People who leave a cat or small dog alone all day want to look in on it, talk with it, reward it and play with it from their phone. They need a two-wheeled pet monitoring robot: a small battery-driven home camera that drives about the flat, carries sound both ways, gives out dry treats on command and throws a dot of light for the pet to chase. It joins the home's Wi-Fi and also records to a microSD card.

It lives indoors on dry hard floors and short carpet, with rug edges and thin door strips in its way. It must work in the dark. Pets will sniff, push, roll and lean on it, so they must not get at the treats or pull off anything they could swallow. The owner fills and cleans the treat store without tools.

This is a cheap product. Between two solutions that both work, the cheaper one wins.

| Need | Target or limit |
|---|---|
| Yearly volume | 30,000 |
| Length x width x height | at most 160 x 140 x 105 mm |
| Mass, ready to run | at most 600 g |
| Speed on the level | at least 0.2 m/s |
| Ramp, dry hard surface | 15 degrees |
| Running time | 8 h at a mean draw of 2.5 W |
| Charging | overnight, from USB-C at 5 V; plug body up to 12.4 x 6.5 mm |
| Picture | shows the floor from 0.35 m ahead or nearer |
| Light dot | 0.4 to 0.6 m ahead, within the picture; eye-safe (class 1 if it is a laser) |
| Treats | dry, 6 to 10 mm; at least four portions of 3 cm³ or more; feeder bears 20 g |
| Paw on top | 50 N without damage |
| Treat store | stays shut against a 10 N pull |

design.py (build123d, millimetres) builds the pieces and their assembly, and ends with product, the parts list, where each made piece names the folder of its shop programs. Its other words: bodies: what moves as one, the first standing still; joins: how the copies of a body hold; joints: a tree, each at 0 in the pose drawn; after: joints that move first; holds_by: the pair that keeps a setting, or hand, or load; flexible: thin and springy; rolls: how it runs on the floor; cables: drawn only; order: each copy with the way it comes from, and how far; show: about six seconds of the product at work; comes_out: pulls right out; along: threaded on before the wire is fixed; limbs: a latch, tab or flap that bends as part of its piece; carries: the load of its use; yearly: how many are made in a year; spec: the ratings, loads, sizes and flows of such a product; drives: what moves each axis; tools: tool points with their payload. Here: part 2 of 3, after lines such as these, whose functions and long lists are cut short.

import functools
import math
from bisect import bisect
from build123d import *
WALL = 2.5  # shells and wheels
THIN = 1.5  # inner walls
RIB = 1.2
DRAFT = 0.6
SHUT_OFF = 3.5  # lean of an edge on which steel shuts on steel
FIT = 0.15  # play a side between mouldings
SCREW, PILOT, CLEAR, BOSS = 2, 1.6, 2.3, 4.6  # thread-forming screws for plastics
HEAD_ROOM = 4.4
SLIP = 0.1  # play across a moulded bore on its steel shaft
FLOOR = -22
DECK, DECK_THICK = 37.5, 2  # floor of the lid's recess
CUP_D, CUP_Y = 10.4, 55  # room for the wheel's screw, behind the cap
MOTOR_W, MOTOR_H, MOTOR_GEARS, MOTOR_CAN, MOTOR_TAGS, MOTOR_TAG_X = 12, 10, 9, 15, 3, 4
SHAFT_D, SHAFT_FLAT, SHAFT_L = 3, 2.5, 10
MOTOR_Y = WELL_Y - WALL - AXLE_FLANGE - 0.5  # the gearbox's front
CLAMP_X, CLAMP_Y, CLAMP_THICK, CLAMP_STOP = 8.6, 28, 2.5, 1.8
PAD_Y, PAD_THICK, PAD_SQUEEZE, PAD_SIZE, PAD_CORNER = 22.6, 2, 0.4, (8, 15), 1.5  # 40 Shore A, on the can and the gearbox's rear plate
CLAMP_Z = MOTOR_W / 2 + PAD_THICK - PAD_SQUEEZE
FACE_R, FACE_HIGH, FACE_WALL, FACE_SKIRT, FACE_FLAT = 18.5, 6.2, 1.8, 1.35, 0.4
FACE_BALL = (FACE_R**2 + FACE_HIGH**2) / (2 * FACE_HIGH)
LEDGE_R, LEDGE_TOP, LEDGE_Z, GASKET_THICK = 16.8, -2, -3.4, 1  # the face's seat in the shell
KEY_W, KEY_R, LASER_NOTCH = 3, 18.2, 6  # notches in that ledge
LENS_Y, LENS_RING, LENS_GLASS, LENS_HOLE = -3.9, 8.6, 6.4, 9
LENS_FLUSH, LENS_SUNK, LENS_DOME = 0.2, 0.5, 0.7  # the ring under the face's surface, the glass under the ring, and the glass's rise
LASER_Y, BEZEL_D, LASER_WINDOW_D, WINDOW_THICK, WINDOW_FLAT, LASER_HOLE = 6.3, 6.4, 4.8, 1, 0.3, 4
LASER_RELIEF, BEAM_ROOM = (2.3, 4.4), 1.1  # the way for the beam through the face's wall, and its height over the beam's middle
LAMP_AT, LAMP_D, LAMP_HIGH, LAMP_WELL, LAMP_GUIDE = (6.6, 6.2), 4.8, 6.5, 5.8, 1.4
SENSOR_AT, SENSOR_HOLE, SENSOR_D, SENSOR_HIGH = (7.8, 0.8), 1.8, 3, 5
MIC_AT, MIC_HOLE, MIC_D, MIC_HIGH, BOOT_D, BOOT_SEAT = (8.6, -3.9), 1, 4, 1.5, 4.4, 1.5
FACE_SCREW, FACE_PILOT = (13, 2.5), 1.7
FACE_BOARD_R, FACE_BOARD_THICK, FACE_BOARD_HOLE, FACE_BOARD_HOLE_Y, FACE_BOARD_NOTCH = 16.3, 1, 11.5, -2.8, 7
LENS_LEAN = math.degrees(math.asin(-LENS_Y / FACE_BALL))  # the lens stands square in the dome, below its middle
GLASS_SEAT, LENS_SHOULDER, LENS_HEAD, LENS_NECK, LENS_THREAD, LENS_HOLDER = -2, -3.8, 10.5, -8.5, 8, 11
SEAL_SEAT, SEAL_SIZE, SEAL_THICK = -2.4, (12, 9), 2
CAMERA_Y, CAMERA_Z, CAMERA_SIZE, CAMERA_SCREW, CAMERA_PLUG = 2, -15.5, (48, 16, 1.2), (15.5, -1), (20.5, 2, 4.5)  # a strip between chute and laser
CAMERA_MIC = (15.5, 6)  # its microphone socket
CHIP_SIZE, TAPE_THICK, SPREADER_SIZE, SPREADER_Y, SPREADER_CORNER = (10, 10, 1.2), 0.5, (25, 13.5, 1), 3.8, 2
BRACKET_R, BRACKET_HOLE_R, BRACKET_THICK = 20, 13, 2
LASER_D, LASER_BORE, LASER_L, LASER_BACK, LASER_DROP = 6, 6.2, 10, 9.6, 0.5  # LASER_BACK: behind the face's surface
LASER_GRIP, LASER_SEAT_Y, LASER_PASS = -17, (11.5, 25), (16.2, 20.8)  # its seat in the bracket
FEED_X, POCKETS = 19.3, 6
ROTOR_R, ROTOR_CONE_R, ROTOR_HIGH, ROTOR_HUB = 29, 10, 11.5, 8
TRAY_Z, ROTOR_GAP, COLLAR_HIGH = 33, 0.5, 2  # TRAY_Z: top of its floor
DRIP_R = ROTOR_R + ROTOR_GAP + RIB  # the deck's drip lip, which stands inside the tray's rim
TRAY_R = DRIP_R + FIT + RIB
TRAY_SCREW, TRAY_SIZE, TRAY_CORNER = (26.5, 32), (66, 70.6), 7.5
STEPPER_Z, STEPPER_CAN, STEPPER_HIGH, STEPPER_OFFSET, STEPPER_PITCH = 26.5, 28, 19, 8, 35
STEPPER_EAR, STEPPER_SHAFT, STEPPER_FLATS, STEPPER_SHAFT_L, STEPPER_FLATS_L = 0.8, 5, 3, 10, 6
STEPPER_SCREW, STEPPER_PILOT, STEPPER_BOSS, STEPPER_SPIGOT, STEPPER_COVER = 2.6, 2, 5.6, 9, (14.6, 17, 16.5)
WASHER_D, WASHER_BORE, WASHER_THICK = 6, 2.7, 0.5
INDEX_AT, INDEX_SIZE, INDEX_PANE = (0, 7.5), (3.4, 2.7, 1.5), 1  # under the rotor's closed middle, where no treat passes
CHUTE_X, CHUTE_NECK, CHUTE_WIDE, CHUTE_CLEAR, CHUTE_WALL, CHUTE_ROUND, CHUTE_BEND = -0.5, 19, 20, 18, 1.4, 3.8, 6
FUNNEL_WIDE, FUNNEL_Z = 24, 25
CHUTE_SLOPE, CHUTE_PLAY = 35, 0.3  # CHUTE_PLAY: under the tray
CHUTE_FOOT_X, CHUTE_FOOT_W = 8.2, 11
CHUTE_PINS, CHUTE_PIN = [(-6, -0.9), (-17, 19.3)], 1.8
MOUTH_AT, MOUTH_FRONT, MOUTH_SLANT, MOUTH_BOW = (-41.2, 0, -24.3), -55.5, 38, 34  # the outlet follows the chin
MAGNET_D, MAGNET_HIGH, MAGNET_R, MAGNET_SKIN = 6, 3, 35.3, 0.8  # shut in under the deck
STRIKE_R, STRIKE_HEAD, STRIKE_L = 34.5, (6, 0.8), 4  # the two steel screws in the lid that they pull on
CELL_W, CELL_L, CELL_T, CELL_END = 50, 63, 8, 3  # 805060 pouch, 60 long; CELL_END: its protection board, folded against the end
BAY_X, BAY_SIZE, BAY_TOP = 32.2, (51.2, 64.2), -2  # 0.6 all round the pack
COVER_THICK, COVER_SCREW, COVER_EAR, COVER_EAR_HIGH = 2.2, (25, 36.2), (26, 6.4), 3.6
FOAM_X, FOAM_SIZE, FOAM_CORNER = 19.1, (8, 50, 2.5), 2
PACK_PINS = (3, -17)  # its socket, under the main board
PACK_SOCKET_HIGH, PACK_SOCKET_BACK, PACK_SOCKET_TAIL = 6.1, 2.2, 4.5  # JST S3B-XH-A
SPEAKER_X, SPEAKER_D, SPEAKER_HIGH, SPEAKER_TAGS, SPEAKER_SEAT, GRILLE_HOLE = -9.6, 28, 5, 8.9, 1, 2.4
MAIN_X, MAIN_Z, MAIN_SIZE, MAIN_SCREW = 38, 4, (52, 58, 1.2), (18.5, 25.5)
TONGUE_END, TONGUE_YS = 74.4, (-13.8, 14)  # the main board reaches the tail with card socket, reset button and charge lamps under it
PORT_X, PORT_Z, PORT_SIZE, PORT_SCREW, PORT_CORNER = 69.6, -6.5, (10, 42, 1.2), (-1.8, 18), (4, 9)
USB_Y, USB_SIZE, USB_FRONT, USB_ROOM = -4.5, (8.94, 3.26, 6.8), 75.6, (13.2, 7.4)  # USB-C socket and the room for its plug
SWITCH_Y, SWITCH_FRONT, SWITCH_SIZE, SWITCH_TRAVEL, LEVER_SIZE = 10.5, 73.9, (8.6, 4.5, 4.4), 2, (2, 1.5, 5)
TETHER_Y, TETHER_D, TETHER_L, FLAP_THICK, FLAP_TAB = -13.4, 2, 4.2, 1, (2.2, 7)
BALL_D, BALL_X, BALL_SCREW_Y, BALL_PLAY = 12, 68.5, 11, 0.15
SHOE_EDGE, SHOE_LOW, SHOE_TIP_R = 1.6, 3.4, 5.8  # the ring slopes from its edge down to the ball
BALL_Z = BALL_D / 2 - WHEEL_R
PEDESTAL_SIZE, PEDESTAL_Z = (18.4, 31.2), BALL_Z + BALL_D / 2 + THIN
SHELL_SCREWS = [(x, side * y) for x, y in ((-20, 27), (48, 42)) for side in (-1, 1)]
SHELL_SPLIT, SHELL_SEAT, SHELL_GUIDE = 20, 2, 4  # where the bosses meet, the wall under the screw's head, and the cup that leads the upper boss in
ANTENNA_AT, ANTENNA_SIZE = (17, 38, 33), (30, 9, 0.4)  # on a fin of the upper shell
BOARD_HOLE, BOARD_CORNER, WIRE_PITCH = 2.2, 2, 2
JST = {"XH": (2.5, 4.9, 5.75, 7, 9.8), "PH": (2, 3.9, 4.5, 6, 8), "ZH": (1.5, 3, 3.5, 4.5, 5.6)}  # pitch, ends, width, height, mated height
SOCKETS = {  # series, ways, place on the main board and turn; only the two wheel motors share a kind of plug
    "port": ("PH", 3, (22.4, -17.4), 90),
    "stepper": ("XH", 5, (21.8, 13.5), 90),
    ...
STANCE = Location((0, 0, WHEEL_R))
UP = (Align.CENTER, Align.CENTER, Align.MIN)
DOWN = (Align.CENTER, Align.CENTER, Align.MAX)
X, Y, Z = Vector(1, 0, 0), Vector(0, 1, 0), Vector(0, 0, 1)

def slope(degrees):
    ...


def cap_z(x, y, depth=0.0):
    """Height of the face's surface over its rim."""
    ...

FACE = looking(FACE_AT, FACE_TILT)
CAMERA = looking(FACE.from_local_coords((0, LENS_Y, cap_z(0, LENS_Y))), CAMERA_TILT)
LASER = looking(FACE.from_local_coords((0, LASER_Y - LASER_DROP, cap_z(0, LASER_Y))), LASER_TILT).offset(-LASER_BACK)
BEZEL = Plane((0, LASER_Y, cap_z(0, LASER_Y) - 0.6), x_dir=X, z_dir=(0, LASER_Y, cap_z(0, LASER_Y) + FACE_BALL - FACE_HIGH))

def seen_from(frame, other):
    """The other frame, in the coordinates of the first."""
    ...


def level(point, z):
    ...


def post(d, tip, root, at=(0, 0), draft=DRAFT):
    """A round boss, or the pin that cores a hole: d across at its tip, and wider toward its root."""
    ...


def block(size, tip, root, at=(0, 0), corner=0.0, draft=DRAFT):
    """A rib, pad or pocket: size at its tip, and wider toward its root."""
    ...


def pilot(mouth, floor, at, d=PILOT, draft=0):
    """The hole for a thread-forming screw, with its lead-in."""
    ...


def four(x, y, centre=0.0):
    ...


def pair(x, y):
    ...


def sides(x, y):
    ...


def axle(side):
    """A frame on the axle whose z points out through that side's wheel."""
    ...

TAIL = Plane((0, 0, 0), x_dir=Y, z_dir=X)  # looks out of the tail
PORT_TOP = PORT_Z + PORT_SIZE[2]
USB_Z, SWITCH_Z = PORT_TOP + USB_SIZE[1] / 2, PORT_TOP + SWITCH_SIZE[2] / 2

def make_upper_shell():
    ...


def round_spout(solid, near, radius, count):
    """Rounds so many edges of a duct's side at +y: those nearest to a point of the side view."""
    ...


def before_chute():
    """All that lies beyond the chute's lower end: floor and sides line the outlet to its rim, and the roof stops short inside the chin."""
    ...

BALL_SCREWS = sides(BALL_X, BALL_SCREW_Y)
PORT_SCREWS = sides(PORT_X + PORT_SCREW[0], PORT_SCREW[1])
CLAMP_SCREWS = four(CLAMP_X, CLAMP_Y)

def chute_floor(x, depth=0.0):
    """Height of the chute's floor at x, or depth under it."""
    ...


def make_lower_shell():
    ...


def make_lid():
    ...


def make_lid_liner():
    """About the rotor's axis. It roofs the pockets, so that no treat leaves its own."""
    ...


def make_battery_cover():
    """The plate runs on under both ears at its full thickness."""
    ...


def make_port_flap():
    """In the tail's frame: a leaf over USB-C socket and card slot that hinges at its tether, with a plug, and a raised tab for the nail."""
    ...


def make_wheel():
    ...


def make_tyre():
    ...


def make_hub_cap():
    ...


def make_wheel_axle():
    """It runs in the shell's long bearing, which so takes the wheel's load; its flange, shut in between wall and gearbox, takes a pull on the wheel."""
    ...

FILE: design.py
def make_motor_clamp():
    """About the middle of its two screws; the motor's shaft points to +y."""
    top, back = CLAMP_Z + CLAMP_THICK, MOTOR_Y - MOTOR_GEARS - MOTOR_CAN - CLAMP_Y
    with BuildPart() as clamp:
        with BuildSketch(Plane.XY.offset(top)):
            with Locations((0, back - CLAMP_STOP - 0.3)):
                RectangleRounded(MOTOR_H + 1, MOTOR_GEARS + MOTOR_CAN + CLAMP_STOP - 0.4, 0.8, align=(Align.CENTER, Align.MIN))
            SlotCenterToCenter(2 * CLAMP_X, 6)
        extrude(amount=-CLAMP_THICK, taper=1)
        add(block((MOTOR_H - 2, CLAMP_STOP), MOTOR_W / 2 - 1.4, CLAMP_Z + 0.5, (0, back - CLAMP_STOP / 2 - 0.1)))  # stop behind the can
        add([post(CLEAR, CLAMP_Z, top, at, 0) for at in pair(CLAMP_X, 0)], mode=Mode.SUBTRACT)
    return clamp.part


def make_motor_pad():
    with BuildPart() as pad:
        with BuildSketch():
            RectangleRounded(*PAD_SIZE, PAD_CORNER)
        extrude(amount=PAD_THICK)
    return pad.part


# ---- Tail ball: about the ball's centre


def make_ball_socket():
    top, bore = BALL_D / 2 + THIN, BALL_D + 2 * BALL_PLAY
    with BuildPart() as socket:
        add(post(bore + 2 * THIN - 0.2, 0, top))
        with BuildSketch(Plane.XY.offset(top)):
            SlotCenterToCenter(2 * BALL_SCREW_Y, 5.6, rotation=90)
        extrude(amount=-THIN, taper=1)
        add(post(bore, BALL_D / 2, 0), mode=Mode.SUBTRACT)
        fillet(socket.edges(Select.LAST).filter_by(GeomType.CIRCLE).sort_by(Axis.Z)[-1], 1)
        add([post(CLEAR, top, 0, at, 0) for at in sides(0, BALL_SCREW_Y)], mode=Mode.SUBTRACT)
    return socket.part


def make_ball_ring():
    """A shoe under the whole pedestal: it takes over from the skid's runners, and its screws lie deep in their wells."""
    bore, ears = BALL_D + 2 * BALL_PLAY, sides(0, BALL_SCREW_Y)
    with BuildPart() as ring:
        add(block(PEDESTAL_SIZE, -SHOE_EDGE, 0, corner=9, draft=1))
        with BuildSketch(Plane.XY.offset(-SHOE_EDGE)):
            RectangleRounded(*PEDESTAL_SIZE, 9)
        with BuildSketch(Plane.XY.offset(-SHOE_LOW)):
            RectangleRounded(2 * SHOE_TIP_R, 2 * SHOE_TIP_R + 0.4, SHOE_TIP_R - 0.2)
        loft(ruled=True)
        add([post(HEAD_ROOM + 1.8, BALL_D / 2, 0, at) for at in ears])
        Sphere(bore / 2, rotation=(0, 0, 45), mode=Mode.SUBTRACT)
        add([post(HEAD_ROOM - 0.2, BALL_D / 2 - THIN, -SHOE_LOW, at) for at in ears], mode=Mode.SUBTRACT)
        add([post(CLEAR, BALL_D / 2, 0, at, 0) for at in ears], mode=Mode.SUBTRACT)
    return ring.part


# ---- Feeder: tray and rotor are drawn about the rotor's axis


def make_feeder_tray():
    """A pan of the transparent grade (MABS): the index sensor looks through its unbroken floor, and what is spilt leaves by the chute."""
    under, neck = TRAY_Z - THIN, (CHUTE_X - FEED_X, 0)
    socket = [v + 2 * (CHUTE_WALL + FIT) for v in (CHUTE_NECK, FUNNEL_WIDE)]
    with BuildPart() as tray:
        add(block(TRAY_SIZE, TRAY_Z, under, corner=TRAY_CORNER, draft=1))
        add(block((2 * MAGNET_R + MAGNET_D, MAGNET_D + 2), TRAY_Z, under, corner=2, draft=1))
        add(post(2 * TRAY_R, DECK - DECK_THICK - 0.2, TRAY_Z) - post(2 * (DRIP_R + FIT), TRAY_Z, DECK, draft=5))
        add([post(MAGNET_D - 2, DECK - MAGNET_SKIN - MAGNET_HIGH - 0.1, TRAY_Z, at, 5) for at in pair(MAGNET_R, 0)])  # these shut the magnets in
        add(post(STEPPER_SPIGOT + 2 * RIB, TRAY_Z + COLLAR_HIGH, TRAY_Z, draft=2))  # collar against crumbs and spills
        add(post(STEPPER_SPIGOT + 2 * RIB + 0.2, STEPPER_Z + 0.3, under))  # sleeve that centres the stepper
        add([post(STEPPER_SPIGOT + 0.05, TRAY_Z + COLLAR_HIGH, STEPPER_Z), post(STEPPER_SPIGOT, STEPPER_Z + 0.7, STEPPER_Z + 0.3, draft=40)], mode=Mode.SUBTRACT)
        # Drop hole, as large as a pocket, and under it the flared socket that finds the chute
        with BuildSketch(Plane.XY.offset(under)) as hole:
            near, half, flank = FEED_X - CHUTE_X - CHUTE_NECK / 2 + 0.2, FUNNEL_WIDE / 2 - 0.3, slope(180 / POCKETS)
            edge = [(-near, near * flank - 0.6), (-(half + 0.6) / flank, half), (-ROTOR_R, half)]
            Polygon(*edge, *[(x, -y) for x, y in edge[::-1]], align=None)
            Circle(ROTOR_R - ROTOR_GAP, mode=Mode.INTERSECT)
            fillet(hole.vertices(), 1.5)
        extrude(amount=THIN, mode=Mode.SUBTRACT)
        add(block([v + 2 * RIB + 1 for v in socket], under - 3.5, under, neck, 2, 1) - block(socket, under, under - 4, neck, 0.3, 12))
        add(block([v + 0.2 for v in INDEX_SIZE[:2]], TRAY_Z - INDEX_PANE, under, INDEX_AT, draft=2), mode=Mode.SUBTRACT)  # the index sensor's seat
        stepper = sides(STEPPER_OFFSET, STEPPER_PITCH / 2)
        add([post(STEPPER_BOSS, STEPPER_Z, under, at, 1) for at in stepper])
        add([hole for at in stepper for hole in pilot(STEPPER_Z, TRAY_Z - 0.7, at, STEPPER_PILOT, DRAFT)], mode=Mode.SUBTRACT)
        add([post(CLEAR, TRAY_Z, under, at, 0) for at in four(*TRAY_SCREW)], mode=Mode.SUBTRACT)
    return tray.part


def make_treat_rotor():
    low = TRAY_Z + ROTOR_GAP
    top, seat = low + ROTOR_HIGH, STEPPER_Z + STEPPER_SHAFT_L
    with BuildPart() as rotor:
        add(post(2 * ROTOR_R - 0.4, top, low, draft=1) - post(2 * (ROTOR_R - THIN) - 0.2, low, top, draft=1))
        with PolarLocations(0, POCKETS, 180 / POCKETS):
            add(block((ROTOR_R - ROTOR_CONE_R + 0.2, RIB), top, low, ((ROTOR_R + ROTOR_CONE_R) / 2 - 0.9, 0), draft=1))
        add(post(2 * ROTOR_CONE_R - 0.4, top, low, draft=1))
        add(post(2 * (ROTOR_CONE_R - RIB) - 0.4, top - THIN, low, draft=1), mode=Mode.SUBTRACT)
        # In the closed middle, a flag for the index sensor stands in line with each vane
        flag = STEPPER_SPIGOT / 2 + RIB + ROTOR_GAP + 0.1
        with PolarLocations(0, POCKETS, 180 / POCKETS):
            add(block((ROTOR_CONE_R - 0.8 - flag, THIN), low, top - 1, ((ROTOR_CONE_R - 0.8 + flag) / 2, 0)))
        add(post(ROTOR_HUB, TRAY_Z - THIN + 0.2, top - 1, draft=1))
        add(post(STEPPER_SHAFT, seat + THIN, top, draft=1), mode=Mode.SUBTRACT)
        # Bore for the stepper's two flats: the rotor lies on the shaft's end, and lifts out for washing
        with BuildSketch(Plane.XY.offset(seat)):
            Circle((STEPPER_SHAFT + SLIP) / 2)
            Rectangle(STEPPER_FLATS + SLIP, STEPPER_SHAFT + 1, mode=Mode.INTERSECT)
        extrude(amount=-STEPPER_FLATS_L, mode=Mode.SUBTRACT)
    return rotor.part


def duct(wall):
    """The chute's passage at +y, or with a wall, its outside."""
    front, back, end = CHUTE_X - CHUTE_NECK / 2 - wall, CHUTE_X + CHUTE_NECK / 2 + wall, MOUTH_FRONT - 10
    under, side = TRAY_Z - THIN, CHUTE_WIDE / 2 + wall
    top, bend = under + (-CHUTE_PLAY if wall else 2), (front, chute_floor(front, -CHUTE_CLEAR - wall))
    with BuildPart() as run:
        with BuildSketch(Plane.XZ) as view:
            Polygon((end, chute_floor(end, wall)), (back, chute_floor(back, wall)), (back, top), (front, top), bend, (end, chute_floor(end, -CHUTE_CLEAR - wall)), align=None)
            fillet(view.vertices().sort_by_distance((*bend, 0))[0], CHUTE_BEND - wall)
        extrude(amount=-side, taper=DRAFT)
    with BuildPart() as funnel:
        with BuildSketch(Plane.XZ):
            Polygon((front, FUNNEL_Z - 0.5), (back, FUNNEL_Z - 0.5), (back, top), (front, top), align=None)
        extrude(amount=-FUNNEL_WIDE, taper=DRAFT)
        split(bisect_by=Plane((0, side, FUNNEL_Z), z_dir=(0, under - FUNNEL_Z, (CHUTE_WIDE - FUNNEL_WIDE) / 2)), keep=Keep.BOTTOM)
    whole = round_spout(run.part.solid(), (front, chute_floor(front)), CHUTE_ROUND + wall, 1) + funnel.part
    return whole.split(Plane((0, -0.5, top), z_dir=Z.rotate(Axis.X, -SHUT_OFF)), keep=Keep.BOTTOM)


def chute_half():
    """The half at +y, in the body's frame, without its pins."""
    foot = chute_floor(CHUTE_FOOT_X) - BAY_TOP - THIN
    with BuildPart() as chute:
        add(duct(CHUTE_WALL))
        add([Plane.XZ * post(CHUTE_PIN + 2 * RIB, -5.5, 0, at) for at in CHUTE_PINS])
        add(Plane.XZ * block((RIB, foot - 0.1), -CHUTE_FOOT_W / 2, 0, (CHUTE_FOOT_X, BAY_TOP + THIN + foot / 2)))
        add(duct(0), mode=Mode.SUBTRACT)
        add(before_chute(), mode=Mode.SUBTRACT)
    return chute.part


def make_chute_right():
    with BuildPart() as chute:
        add(chute_half())
        add([Plane.XZ * post(CHUTE_PIN + 0.1, -4, 0, at, 0) for at in CHUTE_PINS], mode=Mode.SUBTRACT)
    return chute.part


def make_chute_left():
    with BuildPart() as chute:
        mirror(chute_half(), Plane.XZ)
        add([Plane.XZ * post(CHUTE_PIN - 0.1, -3, 0, at, 1) for at in CHUTE_PINS])
    return chute.part


# ---- Face and camera


def make_camera_face():
    centre, lens = (0, 0, FACE_HIGH - FACE_BALL), seen_from(FACE, CAMERA)
    with BuildPart() as face:
        with BuildSketch(Plane.XZ):
            with BuildLine():
                inner = FACE_R - FACE_WALL
                Polyline((FACE_R, 0), (FACE_R + 0.03, -FACE_SKIRT), (inner + 0.05, -FACE_SKIRT), (inner, cap_z(inner, 0, FACE_WALL)))
                RadiusArc((inner, cap_z(inner, 0, FACE_WALL)), (0, FACE_HIGH - FACE_WALL), FACE_WALL - FACE_BALL)
                Line((0, FACE_HIGH - FACE_WALL), (0, FACE_HIGH))
                RadiusArc((0, FACE_HIGH), (FACE_R, 0), FACE_BALL)
            make_face()
        revolve(axis=Axis.Z)
        split(bisect_by=Plane((0, FACE_FLAT - FACE_R, 0), z_dir=Y.rotate(Axis.X, -1)))  # the gate lies on this flat, under the bulge
        # Behind it: screw bosses, the lamps' wells, and seats for the microphone's boot and the light seal
        behind = [post(BOSS, LEDGE_Z + FACE_BOARD_THICK, FACE_HIGH, at, 1) for at in pair(*FACE_SCREW)]
        behind += [post(LAMP_D + 2.2, LAMP_GUIDE, FACE_HIGH, at, 1) for at in pair(*LAMP_AT)]
        behind += [post(BOOT_D + 0.2, BOOT_SEAT, FACE_HIGH, MIC_AT, 1), lens * post(SEAL_SIZE[0] + 2, SEAL_SEAT, 0, draft=LENS_LEAN + 1)]
        skin = Solid.make_sphere(FACE_BALL - FACE_WALL / 2, Plane(centre, x_dir=-Z, z_dir=X))
        add([solid & skin for solid in behind])
        # In front: the laser's bezel with its two lugs
        rim_plane = BEZEL.offset(1.3)
        add([post(BEZEL_D, FACE_HIGH + 2, FACE_HIGH - 2, (0, LASER_Y), 3).split(rim_plane, keep=Keep.BOTTOM) - skin,
             block((1.2, BEZEL_D + 0.9), FACE_HIGH + 2, FACE_HIGH - 2, (0, LASER_Y), 0.3, 3).split(rim_plane, keep=Keep.BOTTOM) - skin])
        add([seat(BEZEL, LASER_WINDOW_D + 2 * FIT), post(LASER_HOLE, FACE_HIGH, 0, (0, LASER_Y), 1)], mode=Mode.SUBTRACT)
        over_beam = seen_from(FACE, Plane(LASER.origin + LASER.y_dir * BEAM_ROOM, z_dir=LASER.y_dir))
        add(block(LASER_RELIEF, FACE_HIGH - 1, 0, (0, LASER_Y + LASER_HOLE / 2), 0.8, 1).split(over_beam, keep=Keep.BOTTOM), mode=Mode.SUBTRACT)  # the beam comes in aslant from above
        add(lens * post(LENS_HOLE - 0.1, 0, SEAL_SEAT - 1, draft=LENS_LEAN + 1), mode=Mode.SUBTRACT)  # its taper leads the lens in
        add([post(LAMP_D + 0.2, 0, FACE_HIGH, at, 1) for at in pair(*LAMP_AT)], mode=Mode.SUBTRACT)
        add([post(LAMP_D + 0.25, 2.4, FACE_HIGH, at, math.degrees(math.atan((LAMP_WELL - LAMP_D) / 6))) for at in pair(*LAMP_AT)], mode=Mode.SUBTRACT)
        add([post(SENSOR_HOLE, FACE_HIGH, 2.5, at, 0) for at in pair(*SENSOR_AT)] + [post(MIC_HOLE, FACE_HIGH, 0, MIC_AT, 0), post(MIC_HOLE, BOOT_SEAT + 2.1, BOOT_SEAT, MIC_AT, 20)], mode=Mode.SUBTRACT)
        add([hole for at in pair(*FACE_SCREW) for hole in pilot(LEDGE_Z + FACE_BOARD_THICK, 2.1, at, FACE_PILOT)], mode=Mode.SUBTRACT)
    return face.part


def seat(plane, d):
    """A window's pocket in the face: its floor lies on the plane, its wall along the mould's pull."""
    return post(d, plane.origin.Z - 1.2, FACE_HIGH + 3, (plane.origin.X, plane.origin.Y + 0.5 * plane.z_dir.Y), 1).split(plane, keep=Keep.TOP)


def make_laser_window():
    """Deep red. Its faces are flat and parallel where the beam passes, so that the dot stays sharp; only the rim is domed."""
    with BuildPart() as window:
        add(post(LASER_WINDOW_D - 0.1, WINDOW_THICK + 0.1, 0, draft=2))
        fillet(window.edges().group_by(Axis.Z)[-1], 0.5)
        split(bisect_by=Plane((0, LASER_WINDOW_D / 2 - WINDOW_FLAT, 0), z_dir=Y.rotate(Axis.X, 2)), keep=Keep.BOTTOM)  # the gate lies on this flat
    return window.part


def make_face_gasket():
    """Squeezed under the face's skirt, it draws the bracket against the ledge."""
    with BuildPart() as gasket:
        with BuildSketch():
            Circle(FACE_R)
            Circle(LEDGE_R, mode=Mode.SUBTRACT)
        extrude(amount=GASKET_THICK)
    return gasket.part


def make_light_seal():
    with BuildPart() as seal:
        with BuildSketch():
            Circle(SEAL_SIZE[0] / 2)
            Circle(SEAL_SIZE[1] / 2, mode=Mode.SUBTRACT)
        extrude(amount=SEAL_THICK)
    return seal.part


def make_microphone_boot():
    with BuildPart() as boot:
        high = BOOT_SEAT - LEDGE_Z - FACE_BOARD_THICK + 0.6  # 13% of it is squeezed
        add(post(BOOT_D, high, 0, draft=7))
        add([post(MIC_D - 0.25, MIC_HIGH, 0, draft=0), post(MIC_D - 1.4, high, 0, draft=1)], mode=Mode.SUBTRACT)
    return boot.part


def laser_pass():
    """In the camera's frame: the plane from the back of the lower half of the laser's seat to the front of its upper half."""
    back, front = Vector(0, LASER_PASS[0], LASER_GRIP + 0.15), seen_from(CAMERA, FACE).offset(LEDGE_Z - 0.15)
    return Plane(back, x_dir=X, z_dir=X.cross(front.intersect(Axis((0, LASER_PASS[1], 0), Z)) - back))


def make_camera_bracket():
    """In the camera's frame. Its ring lies flat behind the face's ledge, askew to the mould's pull."""
    face, laser = seen_from(CAMERA, FACE), seen_from(CAMERA, LASER)
    front, back, deep = face.offset(LEDGE_Z), face.offset(LEDGE_Z - BRACKET_THICK), LASER_GRIP - 1
    middle, squash = front.origin.Y, front.z_dir.Z
    screws = [tuple(face.from_local_coords((*at, LEDGE_Z - BRACKET_THICK / 2)))[:2] for at in pair(*FACE_SCREW)]
    with BuildPart() as bracket:
        add(block((2 * BRACKET_R - 1, 2 * BRACKET_R * squash), deep, 0, (0, middle), BRACKET_R * squash - 0.5, 1).split(back, keep=Keep.TOP))
        opening = post(2 * BRACKET_HOLE_R, 0, deep, (0, middle - 0.8), 1)
        add(opening.cut(*[post(6, deep - 1, 1, at, 1) for at in screws]), mode=Mode.SUBTRACT)
        add([post(BOSS + 0.4, CAMERA_Z, 0, at, 1) for at in pair(*CAMERA_SCREW)])
        add(block((LASER_D + 2 * THIN, LASER_SEAT_Y[1] - LASER_SEAT_Y[0]), LASER_GRIP, 0, (0, sum(LASER_SEAT_Y) / 2), 2, 1))
        split(bisect_by=front, keep=Keep.BOTTOM)
        key = face.from_local_coords((0, 1 - KEY_R, LEDGE_Z))
        add(block((KEY_W, 1.4), key.Z + 1.2, key.Z - 0.8, (0, key.Y), 0.4, 1))
        add(laser * post(LASER_BORE, 2, -LASER_L - 4, draft=0), mode=Mode.SUBTRACT)
        window, at = (LASER_BORE + 0.1, LASER_PASS[1] - LASER_PASS[0]), (0, sum(LASER_PASS) / 2)
        add(block(window, LASER_GRIP - 0.5, LEDGE_Z, at).split(laser_pass(), keep=Keep.TOP), mode=Mode.SUBTRACT)
        add(block(window, LASER_GRIP + 6, deep, at).split(laser_pass(), keep=Keep.BOTTOM), mode=Mode.SUBTRACT)
        add([block((CLEAR, CLEAR + 0.4), 0, deep, at, 1.1, 0) for at in screws], mode=Mode.SUBTRACT)
        add([hole for at in pair(*CAMERA_SCREW) for hole in pilot(CAMERA_Z, CAMERA_Z + 5.4, at)], mode=Mode.SUBTRACT)
    return bracket.part


def make_heat_spreader():
    with BuildPart() as spreader:
        with BuildSketch():
            RectangleRounded(*SPREADER_SIZE[:2], SPREADER_CORNER)
        extrude(amount=SPREADER_SIZE[2])
    return spreader.part


def make_battery_pad():
    with BuildPart() as pad:
        with BuildSketch():
            RectangleRounded(*FOAM_SIZE[:2], FOAM_CORNER)
        extrude(amount=FOAM_SIZE[2])
    return pad.part


# ---- Bare boards


def make_main_board():
    with BuildPart() as board:
        with BuildSketch() as outline:
            Rectangle(*MAIN_SIZE[:2])
            with Locations((0, TONGUE_YS[0])):
                Rectangle(TONGUE_END - MAIN_X, TONGUE_YS[1] - TONGUE_YS[0], align=(Align.MIN, Align.MIN))
            fillet(outline.vertices(), BOARD_CORNER)
            with Locations(*four(*MAIN_SCREW)):
                Circle(BOARD_HOLE / 2, mode=Mode.SUBTRACT)
        extrude(amount=MAIN_SIZE[2])
    return board.part


def make_port_board():
    x, y = PORT_SIZE[0] / 2, PORT_SIZE[1] / 2
    half = [(-x, y), (x - PORT_CORNER[0], y), (x, y - PORT_CORNER[1])]
    with BuildPart() as board:
        with BuildSketch() as outline:
            Polygon(*[(u, -v) for u, v in half], *half[::-1], align=None)
            fillet(outline.vertices(), 1)
            with Locations(*sides(*PORT_SCREW)):
                Circle(BOARD_HOLE / 2, mode=Mode.SUBTRACT)
        extrude(amount=PORT_SIZE[2])
    return board.part


def make_face_board():
    """A horseshoe round the lens, open above for the laser."""
    with BuildPart() as board:
        with BuildSketch() as outline:
            Circle(FACE_BOARD_R)
            with Locations((0, FACE_BOARD_HOLE_Y)):
                Circle(FACE_BOARD_HOLE / 2, mode=Mode.SUBTRACT)
                Rectangle(FACE_BOARD_NOTCH, 2 * FACE_BOARD_R, align=(Align.CENTER, Align.MIN), mode=Mode.SUBTRACT)
            fillet([v for v in outline.vertices() if v.Y > FACE_BOARD_HOLE_Y + 3 and abs(v.X) < FACE_BOARD_NOTCH], 1)
            with Locations(*pair(*FACE_SCREW)):
                Circle(BOARD_HOLE / 2, mode=Mode.SUBTRACT)
        extrude(amount=FACE_BOARD_THICK)
    return board.part


# ---- Bought parts


def make_screw(length, d=SCREW):
    """Pan head, thread-forming."""
    head, high = 1.9 * d, 0.83 * d
    with BuildPart() as screw:
        with BuildSketch(Plane.XZ):
            Polygon((0, -length), (0.1 * d, -length), (d / 2, 0.8 * d - length), (d / 2, 0), (head / 2, 0), (head / 2, 0.58 * high), (0.65 * d, high), (0, high), align=None)
        revolve(axis=Axis.Z)
        with Locations((0, 0, high)), PolarLocations(0, 2, angular_range=180):
            Box(d, d / 4, d, mode=Mode.SUBTRACT)
    return screw.part


def make_motor():
    end = -MOTOR_GEARS - MOTOR_CAN
    with BuildPart() as motor:
        Box(MOTOR_W, MOTOR_H, 1.5, align=DOWN)
        with Locations((0, 0, 1 - MOTOR_GEARS)):
            Box(MOTOR_W, MOTOR_H, 1, align=DOWN)
        with Locations(*[(way * (MOTOR_W / 2 - 1.1), way * (1.1 - MOTOR_H / 2), -0.5) for way in (-1, 1)]):
            Cylinder(1, MOTOR_GEARS - 1, align=DOWN)  # posts between the plates
        with Locations((-1.8, -1.8, 0.8 - MOTOR_GEARS)):
            Cylinder(2.9, 3.2, align=UP)  # a middle gear
        Cylinder(2, 0.8, align=UP)
        Cylinder(SHAFT_D / 2 + 0.03, 4, mode=Mode.SUBTRACT)
        with BuildSketch(Plane.XY.offset(-MOTOR_GEARS)):
            Circle(MOTOR_W / 2)
            Rectangle(MOTOR_W + 1, MOTOR_H, mode=Mode.INTERSECT)
        extrude(amount=-MOTOR_CAN)
        with Locations((0, 0, end)):
            Cylinder(2.5, 1, align=DOWN)
            with Locations(*pair(MOTOR_TAG_X, 0)):
                Box(0.4, 1.8, MOTOR_TAGS, align=DOWN)
    return motor.part


def make_motor_shaft():
    with BuildPart() as shaft:
        with BuildSketch(Plane.XY.offset(-4.5)):
            Circle(3.3)
            with PolarLocations(3.5, 22):
                Rectangle(0.9, 0.5)  # teeth of the last gear
        extrude(amount=2.8)
        with Locations((0, 0, SHAFT_L)):
            Cylinder(SHAFT_D / 2, SHAFT_L + 4.5, align=DOWN)
        with Locations((0, SHAFT_FLAT - SHAFT_D / 2, 1)):
            Box(SHAFT_D, SHAFT_D, SHAFT_L, align=(Align.CENTER, Align.MIN, Align.MIN), mode=Mode.SUBTRACT)
    return shaft.part


def make_strike_screw():
    """Thread-forming, with a wide flat head of magnetic steel."""
    r, high = STRIKE_HEAD[0] / 2, STRIKE_HEAD[1]
    with BuildPart() as screw:
        with BuildSketch(Plane.XZ):
            Polygon((0, -STRIKE_L), (0.35 * SCREW, -STRIKE_L), (SCREW / 2, 0.5 - STRIKE_L), (SCREW / 2, 0), (r, 0), (r, high - 0.2), (r - 0.2, high), (0, high), align=None)
        revolve(axis=Axis.Z)
        with Locations((0, 0, high)), PolarLocations(0, 2, angular_range=180):
            Box(SCREW, SCREW / 4, high * 1.5, mode=Mode.SUBTRACT)
    return screw.part


def make_washer():
    with BuildPart() as washer:
        Cylinder(WASHER_D / 2, WASHER_THICK, align=UP)
        Hole(WASHER_BORE / 2)
    return washer.part


def make_stepper():
    """The ears' face lies on z = 0, and the can's centre at -y."""
    with BuildPart() as stepper:
        with Locations((0, -STEPPER_OFFSET)):
            Cylinder(STEPPER_CAN / 2, STEPPER_HIGH, align=DOWN)
        fillet(stepper.edges().group_by(Axis.Z)[0], 0.8)
        with BuildSketch(), Locations((0, -STEPPER_OFFSET)):
            SlotCenterToCenter(STEPPER_PITCH, 7)
            with Locations(*pair(STEPPER_PITCH / 2, 0)):
                Circle(2.1, mode=Mode.SUBTRACT)
        extrude(amount=-STEPPER_EAR)
        Cylinder(STEPPER_SPIGOT / 2, 1.5, align=UP)
        Cylinder(STEPPER_SHAFT / 2 + 0.05, 12, mode=Mode.SUBTRACT)
    return stepper.part


def make_stepper_cover():
    with BuildPart() as cover:
        with Locations((0, -STEPPER_OFFSET, -1.5)):
            Box(*STEPPER_COVER, align=(Align.CENTER, Align.MAX, Align.MAX))
        fillet(cover.edges().filter_by(Axis.Z), 1)
        with Locations((0, -STEPPER_OFFSET)):
            Cylinder(STEPPER_CAN / 2, STEPPER_HIGH, align=DOWN, mode=Mode.SUBTRACT)
    return cover.part


def make_stepper_shaft():
    with BuildPart() as shaft:
        with Locations((0, 0, STEPPER_SHAFT_L)):
            Cylinder(STEPPER_SHAFT / 2, STEPPER_SHAFT_L + 5.5, align=DOWN)
            with Locations(*sides(0, STEPPER_FLATS / 2 + 1)):
                Box(STEPPER_SHAFT, 2, STEPPER_FLATS_L, align=DOWN, mode=Mode.SUBTRACT)
    return shaft.part


def make_index_switch():
    with BuildPart() as switch:
        Box(*INDEX_SIZE, align=DOWN)
        with Locations(*pair(0.8, 0)):
            Hole(0.55, 0.1)
    return switch.part


def make_pouch_cells():
    with BuildPart() as cells:
        with BuildSketch(Plane.XZ.offset(CELL_L / 2)), Locations((0, CELL_T)), GridLocations(0, CELL_T - 0.2, 1, 2):
            RectangleRounded(CELL_W, CELL_T + 0.2, 0.3 * CELL_T)
        extrude(amount=CELL_END - CELL_L)
    return cells.part


def make_protection_board():
    with BuildPart() as board:
        with Locations((0, (CELL_L - CELL_END) / 2, CELL_T)):
            Box(CELL_W - 6, CELL_END, CELL_T + 2)
        fillet(board.faces().sort_by(Axis.Y)[-1].edges(), 0.5)
    return board.part


def make_speaker():
    """The sound goes to +z."""
    r, rim = SPEAKER_D / 2, 0.6
    with BuildPart() as speaker:
        with BuildSketch(Plane.XZ):
            Polygon((r, 0), (r - 2, 0), (r - 2, -rim), (r - 2.8, -rim), (r - 3, -2.6), (0, -2.6), (0, -SPEAKER_HIGH), (6.8, -SPEAKER_HIGH), (6.8, -3.1), (r - 2.6, -3.1), (r - 2.3, -rim - 0.5), (r, -rim - 0.5), align=None)
        revolve(axis=Axis.Z)
        with PolarLocations(SPEAKER_TAGS, 6):
            Cylinder(1.1, 10, mode=Mode.SUBTRACT)
        with Locations((0, -SPEAKER_TAGS, -3.1)):
            Box(5, 3.6, 0.6, align=DOWN)
    return speaker.part


def make_speaker_cone():
    r = SPEAKER_D / 2 - 2
    line = [(r, -0.6), (r - 0.9, -0.6), (r - 1.8, -0.4), (r - 2.8, -0.6), (4.9, -2), (2.5, -1.1), (0, -0.8)]
    with BuildPart() as cone:
        with BuildSketch(Plane.XZ):
            Polygon(*line, *[(x, z + 0.25) for x, z in line[::-1]], align=None)
        revolve(axis=Axis.Z)
    return cone.part

def make_camera_board():
    """In the camera's frame: processor, radio and the sockets for its lead and the microphone lie behind."""
    back = CAMERA_Z - CAMERA_SIZE[2]
    with BuildPart() as board:
        with BuildSketch(Plane.XY.offset(back)):
            with Locations((0, CAMERA_Y)):
                RectangleRounded(*CAMERA_SIZE[:2], 1.5)
            with Locations(*pair(*CAMERA_SCREW)):
                Circle(BOARD_HOLE / 2, mode=Mode.SUBTRACT)
        extrude(amount=CAMERA_SIZE[2])
        with Locations((0, 0, back)):
            with Locations((0, CAMERA_Y)):
                Box(*CHIP_SIZE, align=DOWN)
            with Locations((CAMERA_PLUG[0], CAMERA_PLUG[1])):
                Box(3.5, 13, CAMERA_PLUG[2], align=DOWN)
            with Locations((-CAMERA_PLUG[0], CAMERA_PLUG[1])):
                Box(4.5, 12, 1.6, align=DOWN)
        add(MIC_SOCKET * make_socket("ZH", 2))
    return board.part


def make_camera_lens():
    """The barrel of a wide-angle lens, screwed into its M8 x 0.5 holder."""
    with BuildPart() as lens:
        with BuildSketch(Plane.XZ):
            Polygon((0, GLASS_SEAT), (LENS_THREAD / 2 - 0.5, GLASS_SEAT), (LENS_THREAD / 2 - 0.5, LENS_SHOULDER), (LENS_HEAD / 2, LENS_SHOULDER), (LENS_HEAD / 2, LENS_NECK), (LENS_THREAD / 2, LENS_NECK),
                    (LENS_THREAD / 2, LENS_NECK - 2), (LENS_HOLDER / 2, LENS_NECK - 2), (LENS_HOLDER / 2, CAMERA_Z), (0, CAMERA_Z), align=None)
        revolve(axis=Axis.Z)
    return lens.part


def make_lens_ring():
    """It holds the front glass on the barrel, and lies flush in the face."""
    with BuildPart() as ring:
        with Locations((0, 0, -LENS_FLUSH)):
            Cylinder(LENS_RING / 2, -LENS_FLUSH - LENS_SHOULDER, align=DOWN)
            Hole(LENS_GLASS / 2)
        chamfer(ring.edges().group_by(Axis.Z)[-1], 0.15)
        add(post(LENS_THREAD - 1, GLASS_SEAT, LENS_SHOULDER, draft=0), mode=Mode.SUBTRACT)
    return ring.part


def make_camera_glass():
    crown = -LENS_FLUSH - LENS_SUNK
    with BuildPart() as glass:
        with BuildSketch(Plane.XZ):
            with BuildLine():
                Polyline((0, crown), (0, GLASS_SEAT), (LENS_GLASS / 2, GLASS_SEAT), (LENS_GLASS / 2, crown - LENS_DOME))
                TangentArc((0, crown), (LENS_GLASS / 2, crown - LENS_DOME), tangent=(1, 0))
            make_face()
        revolve(axis=Axis.Z)
    return glass.part


def make_thermal_tape():
    with BuildPart() as tape:
        Box(*CHIP_SIZE[:2], TAPE_THICK, align=DOWN)
    return tape.part


def make_antenna():
    with BuildPart() as antenna:
        with BuildSketch():
            RectangleRounded(*ANTENNA_SIZE[:2], 1)
        extrude(amount=-ANTENNA_SIZE[2])
    return antenna.part


def make_laser():
    with BuildPart() as laser:
        Cylinder(LASER_D / 2, LASER_L, align=DOWN)
        chamfer(laser.edges().filter_by(GeomType.CIRCLE), 0.3)
        Hole(1.2, 1)
    return laser.part


def make_lamp(d, high, crown):
    """A leaded LED or phototransistor, without the leads that lie in the board."""
    with BuildPart() as lamp:
        Cylinder(d / 2, high, align=UP)
        fillet(lamp.edges().group_by(Axis.Z)[-1], crown)
        Cylinder(d / 2 + 0.4, 1, align=UP)
    return lamp.part


def make_microphone():
    with BuildPart() as microphone:
        Cylinder(MIC_D / 2, MIC_HIGH, align=UP)
        fillet(microphone.edges().group_by(Axis.Z)[-1], 0.25)
        Cylinder(1.3, MIC_HIGH + 0.2, align=UP)
    return microphone.part


def make_usb_socket():
    """In the tail's frame, its mouth on z = 0."""
    wide, high, deep = USB_SIZE
    with BuildPart() as socket:
        with BuildSketch():
            RectangleRounded(wide, high, 1.3)
        extrude(amount=-deep)
        with BuildSketch():
            SlotOverall(8.34, 2.56)  # USB-C
            Rectangle(6.7, 0.7, mode=Mode.SUBTRACT)
        extrude(amount=-6.2, mode=Mode.SUBTRACT)
    return socket.part


def make_switch_body():
    """In the tail's frame, its front on z = 0."""
    wide, deep, high = SWITCH_SIZE
    with BuildPart() as body:
        Box(wide, high, deep, align=DOWN)
        Box(LEVER_SIZE[0] + SWITCH_TRAVEL, LEVER_SIZE[1] + 0.2, 2, mode=Mode.SUBTRACT)
    return body.part


def make_switch_lever():
    with BuildPart() as lever:
        with Locations((-SWITCH_TRAVEL / 2, 0, LEVER_SIZE[2])):
            Box(*LEVER_SIZE[:2], LEVER_SIZE[2] + 0.95, align=DOWN)
    return lever.part


def plug_outline(series, ways, grow=0.0):
    """A plug's section, with the two ribs that key it."""
    pitch, ends, wide = JST[series][:3]
    with BuildSketch() as outline:
        Rectangle(pitch * (ways - 1) + ends - 1.2 + grow, wide - 1.2)
        with Locations(*pair(pitch * (ways - 1) / 2, wide / 2 - 0.5)):
            Rectangle(0.6, 1)
    return outline.sketch


def make_socket(series, ways):
    pitch, ends, wide, high, _ = JST[series]
    with BuildPart() as socket:
        Box(pitch * (ways - 1) + ends, wide, high, align=UP)
        extrude(Pos(0, 0, 1) * plug_outline(series, ways), amount=high, mode=Mode.SUBTRACT)
    return socket.part


def make_pack_socket():
    """Side entry: it lies on two cheeks, which run on behind it beside the bent pins."""
    pitch, ends, wide, high, _ = JST["XH"]
    with BuildPart() as socket:
        add(make_socket("XH", 3))
        with Locations(*[(x, wide / 2, -PACK_SOCKET_TAIL) for x, _ in pair(pitch + ends / 2 - 0.25, 0)]):
            Box(0.5, PACK_SOCKET_HIGH, PACK_SOCKET_TAIL + high, align=(Align.CENTER, Align.MAX, Align.MIN))
    return socket.part


def make_plug(series, ways):
    pitch, mated = JST[series][0], JST[series][4]
    with BuildPart() as plug:
        extrude(Pos(0, 0, 1) * plug_outline(series, ways, 0.04), amount=mated - 1)
        with Locations((0, 0, mated)), GridLocations(pitch, 0, ways, 1):
            Box(0.7 * pitch, 0.7 * pitch, 1, mode=Mode.SUBTRACT)
    return plug.part


def make_magnet():
    with BuildPart() as magnet:
        Cylinder(MAGNET_D / 2, MAGNET_HIGH, align=UP)
        chamfer(magnet.edges().filter_by(GeomType.CIRCLE), 0.15)
    return magnet.part


def make_tail_ball():
    with BuildPart() as ball:
        Sphere(BALL_D / 2)
    return ball.part


# ---- Places


def body(x=0.0, y=0.0, z=0.0, turn=0.0):
    return STANCE * Location((x, y, z), (0, 0, turn))


def from_below(x, y, z):
    return body(x, y, z) * Rot(0, 180, 0)


def on(frame, x=0.0, y=0.0, z=0.0):
    return STANCE * frame.location * Pos(x, y, z)


def socket_place(name):
    _, _, (x, y), turn = SOCKETS[name]
    return Location((MAIN_X + x, y, MAIN_Z + MAIN_SIZE[2]), (0, 0, turn))


def sockets_of(series, ways):
    return [name for name, row in SOCKETS.items() if row[:2] == (series, ways)]


SIDES = (-1, 1)  # left, right
CELL_Z, SPEAKER_Z = FLOOR + COVER_THICK, FLOOR + WALL + SPEAKER_SEAT
FACE_BOARD_Z, CAMERA_BACK = LEDGE_Z + FACE_BOARD_THICK, CAMERA_Z - CAMERA_SIZE[2]
INDEX_X, INDEX_Z = FEED_X + INDEX_AT[0], TRAY_Z - INDEX_PANE
MIC_SOCKET = Location((*CAMERA_MIC, CAMERA_BACK), (180, 0, 90))
ANTENNA = Plane(Vector(ANTENNA_AT) + Y * (ANTENNA_SIZE[1] + 1) / 2 * slope(DRAFT), x_dir=X, z_dir=(0, -1, slope(DRAFT)))
PACK_SOCKET = Plane((MAIN_X + PACK_PINS[0], PACK_PINS[1] + PACK_SOCKET_BACK, MAIN_Z - PACK_SOCKET_HIGH + JST["XH"][2] / 2), x_dir=X, z_dir=Y)
STEPPER_EARS = sides(FEED_X + STEPPER_OFFSET, STEPPER_PITCH / 2)

if __name__ == "__main__":
    wheel, tyre, cap, stub, motor, shaft = make_wheel(), make_tyre(), make_hub_cap(), make_wheel_axle(), make_motor(), make_motor_shaft()
    clamp, pad, magnet = make_motor_clamp(), make_motor_pad(), make_magnet()
    short_screw, long_screw, stepper_screw = make_screw(6), make_screw(8), make_screw(6.5, STEPPER_SCREW)
    lamp, small_lamp = make_lamp(LAMP_D, LAMP_HIGH, 1.6), make_lamp(SENSOR_D, SENSOR_HIGH, 1.4)
    feeder, stepper = body(FEED_X), body(FEED_X, 0, STEPPER_Z, 90)
    assembly = Compound(children=[
        STANCE * make_lower_shell(),  # Lower shell-1
        STANCE * make_upper_shell(),  # Upper shell-1
        *[from_below(*at, SHELL_SPLIT - SHELL_SEAT) * long_screw for at in SHELL_SCREWS],  # Shell screw
        STANCE * make_lid(),  # Lid-1
        feeder * make_lid_liner(),  # Lid liner-1
        *[from_below(FEED_X + x, y, DECK + 0.1 + STRIKE_HEAD[1]) * make_strike_screw() for x, y in pair(STRIKE_R, 0)],  # Strike screw
        *[body(FEED_X + x, y, DECK - MAGNET_SKIN - MAGNET_HIGH) * magnet for x, y in pair(MAGNET_R, 0)],  # Deck magnet
        *[on(axle(side)) * wheel for side in SIDES],  # Wheel
        *[on(axle(side)) * tyre for side in SIDES],  # Tyre
        *[on(axle(side), z=CUP_Y) * short_screw for side in SIDES],  # Wheel screw
        *[on(axle(side)) * cap for side in SIDES],  # Hub cap
        *[on(axle(side)) * stub for side in SIDES],  # Wheel axle
        *[on(axle(side), z=MOTOR_Y) * motor for side in SIDES],  # Wheel motor
        *[on(axle(side), z=MOTOR_Y) * shaft for side in SIDES],  # Wheel motor shaft
        *[body(0, side * PAD_Y, CLAMP_Z - PAD_THICK) * pad for side in SIDES],  # Motor pad
        *[body(0, side * CLAMP_Y, 0, 90 - 90 * side) * clamp for side in SIDES],  # Motor clamp
        *[body(*at, CLAMP_Z + CLAMP_THICK) * long_screw for at in CLAMP_SCREWS],  # Clamp screw
        body(BALL_X, 0, BALL_Z) * make_ball_socket(),  # Ball socket-1
        body(BALL_X, 0, BALL_Z) * make_tail_ball(),  # Tail ball-1
        body(BALL_X, 0, BALL_Z) * make_ball_ring(),  # Ball ring-1
        *[from_below(*at, PEDESTAL_Z - 2 * THIN) * long_screw for at in BALL_SCREWS],  # Ball ring screw
        feeder * make_feeder_tray(),  # Feeder tray-1
        *[from_below(*at, TRAY_Z - THIN) * short_screw for at in four(*TRAY_SCREW, FEED_X)],  # Tray screw
        feeder * make_treat_rotor(),  # Treat rotor-1
        stepper * make_stepper(),  # Feeder motor-1
        stepper * make_stepper_cover(),  # Feeder motor cover-1
        stepper * make_stepper_shaft(),  # Feeder motor shaft-1
        *[from_below(*at, STEPPER_Z - STEPPER_EAR) * make_washer() for at in STEPPER_EARS],  # Feeder motor washer
        *[from_below(*at, STEPPER_Z - STEPPER_EAR - WASHER_THICK) * stepper_screw for at in STEPPER_EARS],  # Feeder motor screw
        body(INDEX_X, INDEX_AT[1], INDEX_Z) * make_index_switch(),  # Index sensor-1
        STANCE * make_chute_left(),  # Left chute half-1
        STANCE * make_chute_right(),  # Right chute half-1
        on(FACE) * make_camera_face(),  # Camera face-1
        on(FACE, z=-FACE_SKIRT - GASKET_THICK) * make_face_gasket(),  # Face gasket-1
        on(FACE) * BEZEL.location * make_laser_window(),  # Laser window-1
        on(FACE, z=LEDGE_Z) * make_face_board(),  # Face board-1
        *[on(FACE, *at, FACE_BOARD_Z) * lamp for at in pair(*LAMP_AT)],  # Night lamp
        on(FACE, *SENSOR_AT, FACE_BOARD_Z) * small_lamp,  # Light sensor-1
        on(FACE, -SENSOR_AT[0], SENSOR_AT[1], FACE_BOARD_Z) * small_lamp,  # Status lamp-1
        on(FACE, *MIC_AT, FACE_BOARD_Z) * make_microphone(),  # Microphone-1
        on(FACE, *MIC_AT, FACE_BOARD_Z) * make_microphone_boot(),  # Microphone boot-1
        on(CAMERA) * make_camera_bracket(),  # Camera bracket-1
        *[on(FACE, *at, LEDGE_Z - BRACKET_THICK) * Rot(0, 180, 0) * make_screw(7) for at in pair(*FACE_SCREW)],  # Face screw
        on(LASER) * make_laser(),  # Laser-1
        on(CAMERA, z=SEAL_SEAT - SEAL_THICK) * make_light_seal(),  # Light seal-1
        on(CAMERA) * make_camera_board(),  # Camera module-1
        on(CAMERA) * make_camera_lens(),  # Camera lens-1
        on(CAMERA) * make_lens_ring(),  # Camera lens ring-1
        on(CAMERA) * make_camera_glass(),  # Camera lens glass-1
        *[on(CAMERA, *at, CAMERA_BACK) * Rot(0, 180, 0) * short_screw for at in pair(*CAMERA_SCREW)],  # Camera screw
        on(CAMERA, 0, CAMERA_Y, CAMERA_BACK - CHIP_SIZE[2]) * make_thermal_tape(),  # Thermal tape-1
        on(CAMERA, 0, SPREADER_Y, CAMERA_BACK - CHIP_SIZE[2] - TAPE_THICK - SPREADER_SIZE[2]) * make_heat_spreader(),  # Heat spreader-1
        on(CAMERA) * MIC_SOCKET * make_plug("ZH", 2),  # Microphone plug-1
        on(ANTENNA) * make_antenna(),  # Antenna-1
        from_below(SPEAKER_X, 0, SPEAKER_Z) * make_speaker(),  # Speaker-1
        from_below(SPEAKER_X, 0, SPEAKER_Z) * make_speaker_cone(),  # Speaker cone-1
        body(BAY_X, 0, CELL_Z) * make_pouch_cells(),  # Battery cells-1
        body(BAY_X, 0, CELL_Z) * make_protection_board(),  # Battery protection-1
        *[body(BAY_X + x, y, BAY_TOP - FOAM_SIZE[2]) * make_battery_pad() for x, y in pair(FOAM_X, -CELL_END / 2)],  # Battery pad
        STANCE * make_battery_cover(),  # Battery cover-1
        *[from_below(*at, FLOOR + COVER_EAR_HIGH - THIN) * short_screw for at in sides(*COVER_SCREW)],  # Cover screw
        body(MAIN_X, 0, MAIN_Z) * make_main_board(),  # Main board-1
        *[body(*at, MAIN_Z + MAIN_SIZE[2]) * short_screw for at in four(*MAIN_SCREW, MAIN_X)],  # Main board screw
        on(PACK_SOCKET) * make_pack_socket(),  # XH3 socket-1
        *[STANCE * socket_place(name) * make_socket("XH", 5) for name in sockets_of("XH", 5)],  # XH5 socket
        *[STANCE * socket_place(name) * make_socket("XH", 2) for name in sockets_of("XH", 2)],  # XH2 socket
        *[STANCE * socket_place(name) * make_socket("PH", 2) for name in sockets_of("PH", 2)],  # PH2 socket
        *[STANCE * socket_place(name) * make_socket("PH", 3) for name in sockets_of("PH", 3)],  # PH3 socket
        *[STANCE * socket_place(name) * make_socket("ZH", 2) for name in sockets_of("ZH", 2)],  # ZH2 socket
        *[STANCE * socket_place(name) * make_socket("ZH", 3) for name in sockets_of("ZH", 3)],  # ZH3 socket
        *[STANCE * socket_place(name) * make_socket("ZH", 5) for name in sockets_of("ZH", 5)],  # ZH5 socket
        *[STANCE * socket_place(name) * make_socket("ZH", 11) for name in sockets_of("ZH", 11)],  # ZH11 socket
        on(PACK_SOCKET) * make_plug("XH", 3),  # XH3 plug-1
        *[STANCE * socket_place(name) * make_plug("XH", 5) for name in sockets_of("XH", 5)],  # XH5 plug
        *[STANCE * socket_place(name) * make_plug("XH", 2) for name in sockets_of("XH", 2)],  # XH2 plug
        *[STANCE * socket_place(name) * make_plug("PH", 2) for name in sockets_of("PH", 2)],  # PH2 plug
        *[STANCE * socket_place(name) * make_plug("PH", 3) for name in sockets_of("PH", 3)],  # PH3 plug
        *[STANCE * socket_place(name) * make_plug("ZH", 2) for name in sockets_of("ZH", 2)],  # ZH2 plug
        *[STANCE * socket_place(name) * make_plug("ZH", 3) for name in sockets_of("ZH", 3)],  # ZH3 plug
        *[STANCE * socket_place(name) * make_plug("ZH", 5) for name in sockets_of("ZH", 5)],  # ZH5 plug
        *[STANCE * socket_place(name) * make_plug("ZH", 11) for name in sockets_of("ZH", 11)],  # ZH11 plug
        body(PORT_X, 0, PORT_Z) * make_port_board(),  # Port board-1
        *[body(*at, PORT_TOP) * short_screw for at in PORT_SCREWS],  # Port board screw
        on(TAIL, USB_Y, USB_Z, USB_FRONT) * make_usb_socket(),  # USB socket-1
        on(TAIL, SWITCH_Y, SWITCH_Z, SWITCH_FRONT) * make_switch_body(),  # Power switch-1
        on(TAIL, SWITCH_Y, SWITCH_Z, SWITCH_FRONT) * make_switch_lever(),  # Power switch lever-1
        on(TAIL) * make_port_flap(),  # Port flap-1
    ])


# ---- The product


def spot(point):
    """A point of the body, on the floor's axes."""
    return [round(v, 4) for v in Plane(STANCE).from_local_coords(point)]


def way(vector):
    return [round(v, 5) for v in Vector(vector)]


def copies(name, count):
    return [f"{name}-{k + 1}" for k in range(count)]


def connector(name, part):
    series, ways = SOCKETS[name][:2]
    return f"{series}{ways} {part}-{sockets_of(series, ways).index(name) + 1}"


def put(names, direction, travel):
    return {"put": names if isinstance(names, list) else [names], "from": way(direction), "travel": travel}


def group(name, first, *steps):
    return {"group": name, "steps": [{"put": first if isinstance(first, list) else [first]}, *steps]}


def made(folder, material, finish):
    return {"folder": folder, "material": material, "finish": finish}


def bought(name, material, finish, grams):
    return {"bought": name, "material": material, "finish": finish, "grams": grams}


def wire(d, colour, corners):
    """A cable through corners in the body, each bent to four diameters where there is room."""
    legs = [b - a for a, b in zip(corners, corners[1:])]
    through = [(corners[0], legs[0])]
    for k, (corner, before, after) in enumerate(zip(corners[1:], legs, legs[1:])):
        reach = min(4 * d * slope(before.get_angle(after) / 2) + 0.5, before.length * (0.48 if k else 0.95), after.length * (0.48 if k < len(legs) - 2 else 0.95))
        through += [(corner - before.normalized() * reach, before), (corner + after.normalized() * reach, after)]
    return {"d": d, "finish": f"{colour} plastic", "through": [["body", spot(point), way(leg.normalized())] for point, leg in [*through, (corners[-1], legs[-1])]]}


def lead(socket, d, colours, start, row, spread, corners):
    """The wires from a part's terminals, which lie a row apart, to its plug on the main board; on the way they lie along spread."""
    series, ways = SOCKETS[socket][:2]
    plug, wires = Plane(socket_place(socket)), []
    for k, colour in enumerate(colours.split()):
        step = k - (ways - 1) / 2
        end = plug.from_local_coords((step * JST[series][0], 0, JST[series][4]))
        run = [Vector(corner) + Vector(spread).normalized() * (1.15 * d * step) for corner in corners]
        wires.append(wire(d, colour, [Vector(start) + Vector(row) * step, *run, level(end, corners[-1][2]), end]))
    return wires


MOTOR = "micro metal gear motor N20, 3 V, 60 rpm"
STEPPER = "small geared stepper 5 V, 1:64, can 28 mm, shaft 5 mm"
PACK = "lithium polymer battery pack, two 805060 cells in parallel, 3.7 V, 6000 mAh, with protection circuit and thermistor"
CAMERA_UNIT = "Wi-Fi camera module, 2 MP CMOS, 2.1 mm wide-angle lens, H.265, microSD interface, electret input with bias, 5 V 1.3 W"
SPEAKER = "small loudspeaker 28 x 5, 8 ohm, 0.5 W"
SWITCH = "slide switch SPDT, 8.6 x 4.4, 2 mm travel, lever 5, right angle, 12 V 0.1 A"
CONNECTORS = sorted({row[:2] for row in SOCKETS.values()})
AXLE, AHEAD, FEEDER_AXIS = [0, -1, 0], FACE.z_dir, way(Z)
FLAP_ROOT = TETHER_Y + TETHER_D
CATCHES_BENT, CATCHES_FREE = ({"left catch": angle, "right catch": angle} for angle in (4.5, 0))  # the barbs' slopes bend them as the lid is pulled or pushed
TAG_Y = MOTOR_Y - MOTOR_GEARS - MOTOR_CAN - MOTOR_TAGS + 0.7
MIC_PLUG = CAMERA.from_local_coords((*CAMERA_MIC, CAMERA_BACK - JST["ZH"][4]))
PACK_LOOP = [(44, 12), (44, 22), (34.5, 22), (34.5, -16), (24.5, -16)]  # the pack's lead, folded in the hatch

product = {
    "name": "Two-wheeled pet monitoring robot",
    "yearly": 30000,
    "pieces": {
        "Lower shell": made("lower_shell", "ABS", "white plastic"),
        "Upper shell": made("upper_shell", "ABS", "white plastic"),
        "Lid": made("lid", "ABS", "white plastic"),
        "Lid liner": made("lid_liner", "ABS", "white plastic"),
        "Battery cover": made("battery_cover", "ABS", "white plastic"),
        "Port flap": made("port_flap", "silicone", "white rubber"),
        "Wheel": made("wheel", "ABS", "black plastic"),
        "Tyre": made("tyre", "TPE", "black rubber"),
        "Hub cap": made("hub_cap", "ABS", "black plastic"),
        "Wheel axle": made("wheel_axle", "acetal (POM)", "black plastic"),
        "Motor clamp": made("motor_clamp", "ABS", "black plastic"),
        "Motor pad": made("motor_pad", "rubber EPDM", "black rubber"),
        "Ball socket": made("ball_socket", "acetal (POM)", "white plastic"),
        "Ball ring": made("ball_ring", "acetal (POM)", "white plastic"),
        "Feeder tray": made("feeder_tray", "ABS", "clear"),
        "Treat rotor": made("treat_rotor", "PP", "light grey plastic"),
        "Left chute half": made("chute_left", "ABS", "dark grey plastic"),
        "Right chute half": made("chute_right", "ABS", "dark grey plastic"),
        "Camera face": made("camera_face", "PC", "black plastic"),
        "Laser window": made("laser_window", "acrylic", "#1c1214 plastic"),
        "Face gasket": made("face_gasket", "foam", "black foam"),
        "Light seal": made("light_seal", "foam", "black foam"),
        "Microphone boot": made("microphone_boot", "silicone", "black rubber"),
        "Camera bracket": made("camera_bracket", "PC-ABS", "black plastic"),
        "Heat spreader": made("heat_spreader", "aluminium 5052-H32", "black anodised aluminium"),
        "Battery pad": made("battery_pad", "foam", "dark grey foam"),
        "Main board": made("main_board", "FR4", "green plastic"),
        "Port board": made("port_board", "FR4", "green plastic"),
        "Face board": made("face_board", "FR4", "black plastic"),
        "Wheel motor": bought(MOTOR, "steel", "zinc steel", 8.5),
        "Wheel motor shaft": bought(MOTOR, "steel", "steel", 1.5),
        "Feeder motor": bought(STEPPER, "zinc steel", "zinc steel", 38),
        "Feeder motor cover": bought(STEPPER, "abs", "blue plastic", 1),
        "Feeder motor shaft": bought(STEPPER, "steel", "steel", 2),
        "Index sensor": bought("reflective optical sensor ITR8307, 5 V 15 mA, on a three-wire lead", "plastic", "black plastic", 0.1),
        "Battery cells": bought(PACK, "foil pouch, lithium polymer", "silver foil", 96),
        "Battery protection": bought(PACK, "circuit board under polyimide tape", "yellow tape", 4),
        "Camera module": bought(CAMERA_UNIT, "circuit board", "green plastic", 6),
        "Camera lens": bought(CAMERA_UNIT, "plastic and glass", "black plastic", 3),
        "Camera lens ring": bought(CAMERA_UNIT, "aluminium", "#55565a paint", 0.2),
        "Camera lens glass": bought(CAMERA_UNIT, "glass", "#5a4a9c plastic", 0.1),
        "Thermal tape": bought("thermal tape, adhesive on both sides, 10 x 10 x 0.5", "acrylic tape", "white plastic", 0.1),
        "Antenna": bought("stick-on Wi-Fi antenna 30 x 9, with coaxial lead", "flexible circuit", "black plastic", 0.6),
        "Laser": bought("laser diode module 6 x 10, 650 nm, class 1, 3 to 5 V 20 mA", "brass", "brass", 1.2),
        "Night lamp": bought("white LED 4.8 x 6.5, wide angle, 20 mA", "epoxy", "#c8c832 plastic", 0.2),
        "Status lamp": bought("yellow LED 3 mm, 5 mA", "epoxy", "#8c8c50 plastic", 0.1),
        "Light sensor": bought("phototransistor 3 mm, ambient light", "epoxy", "black plastic", 0.1),
        "Microphone": bought("electret microphone capsule 4 x 1.5, pins, -42 dB", "aluminium", "aluminium", 0.05),
        "Speaker": bought(SPEAKER, "zinc steel", "zinc steel", 5.3),
        "Speaker cone": {**bought(SPEAKER, "polyester film", "black plastic", 0.2), "flexible": True},
        "USB socket": bought("USB-C socket, 6 pins, top mount, 5 V 3 A", "stainless steel", "steel", 0.6),
        "Power switch": bought(SWITCH, "zinc steel", "zinc steel", 0.4),
        "Power switch lever": bought(SWITCH, "pom", "black plastic", 0.05),
        **{f"{series}{ways} socket": bought(f"JST {series} board socket, {ways} pins, upright", "nylon", "#efe9d8 plastic", round(0.04 * ways * JST[series][0], 2)) for series, ways in CONNECTORS},
        **{f"{series}{ways} plug": bought(f"JST {series} plug with crimp contacts, {ways} pins", "nylon", "white plastic", round(0.03 * ways * JST[series][0], 2)) for series, ways in CONNECTORS},
        "XH3 socket": bought("JST XH board socket, 3 pins, side entry", "nylon", "#efe9d8 plastic", 0.4),
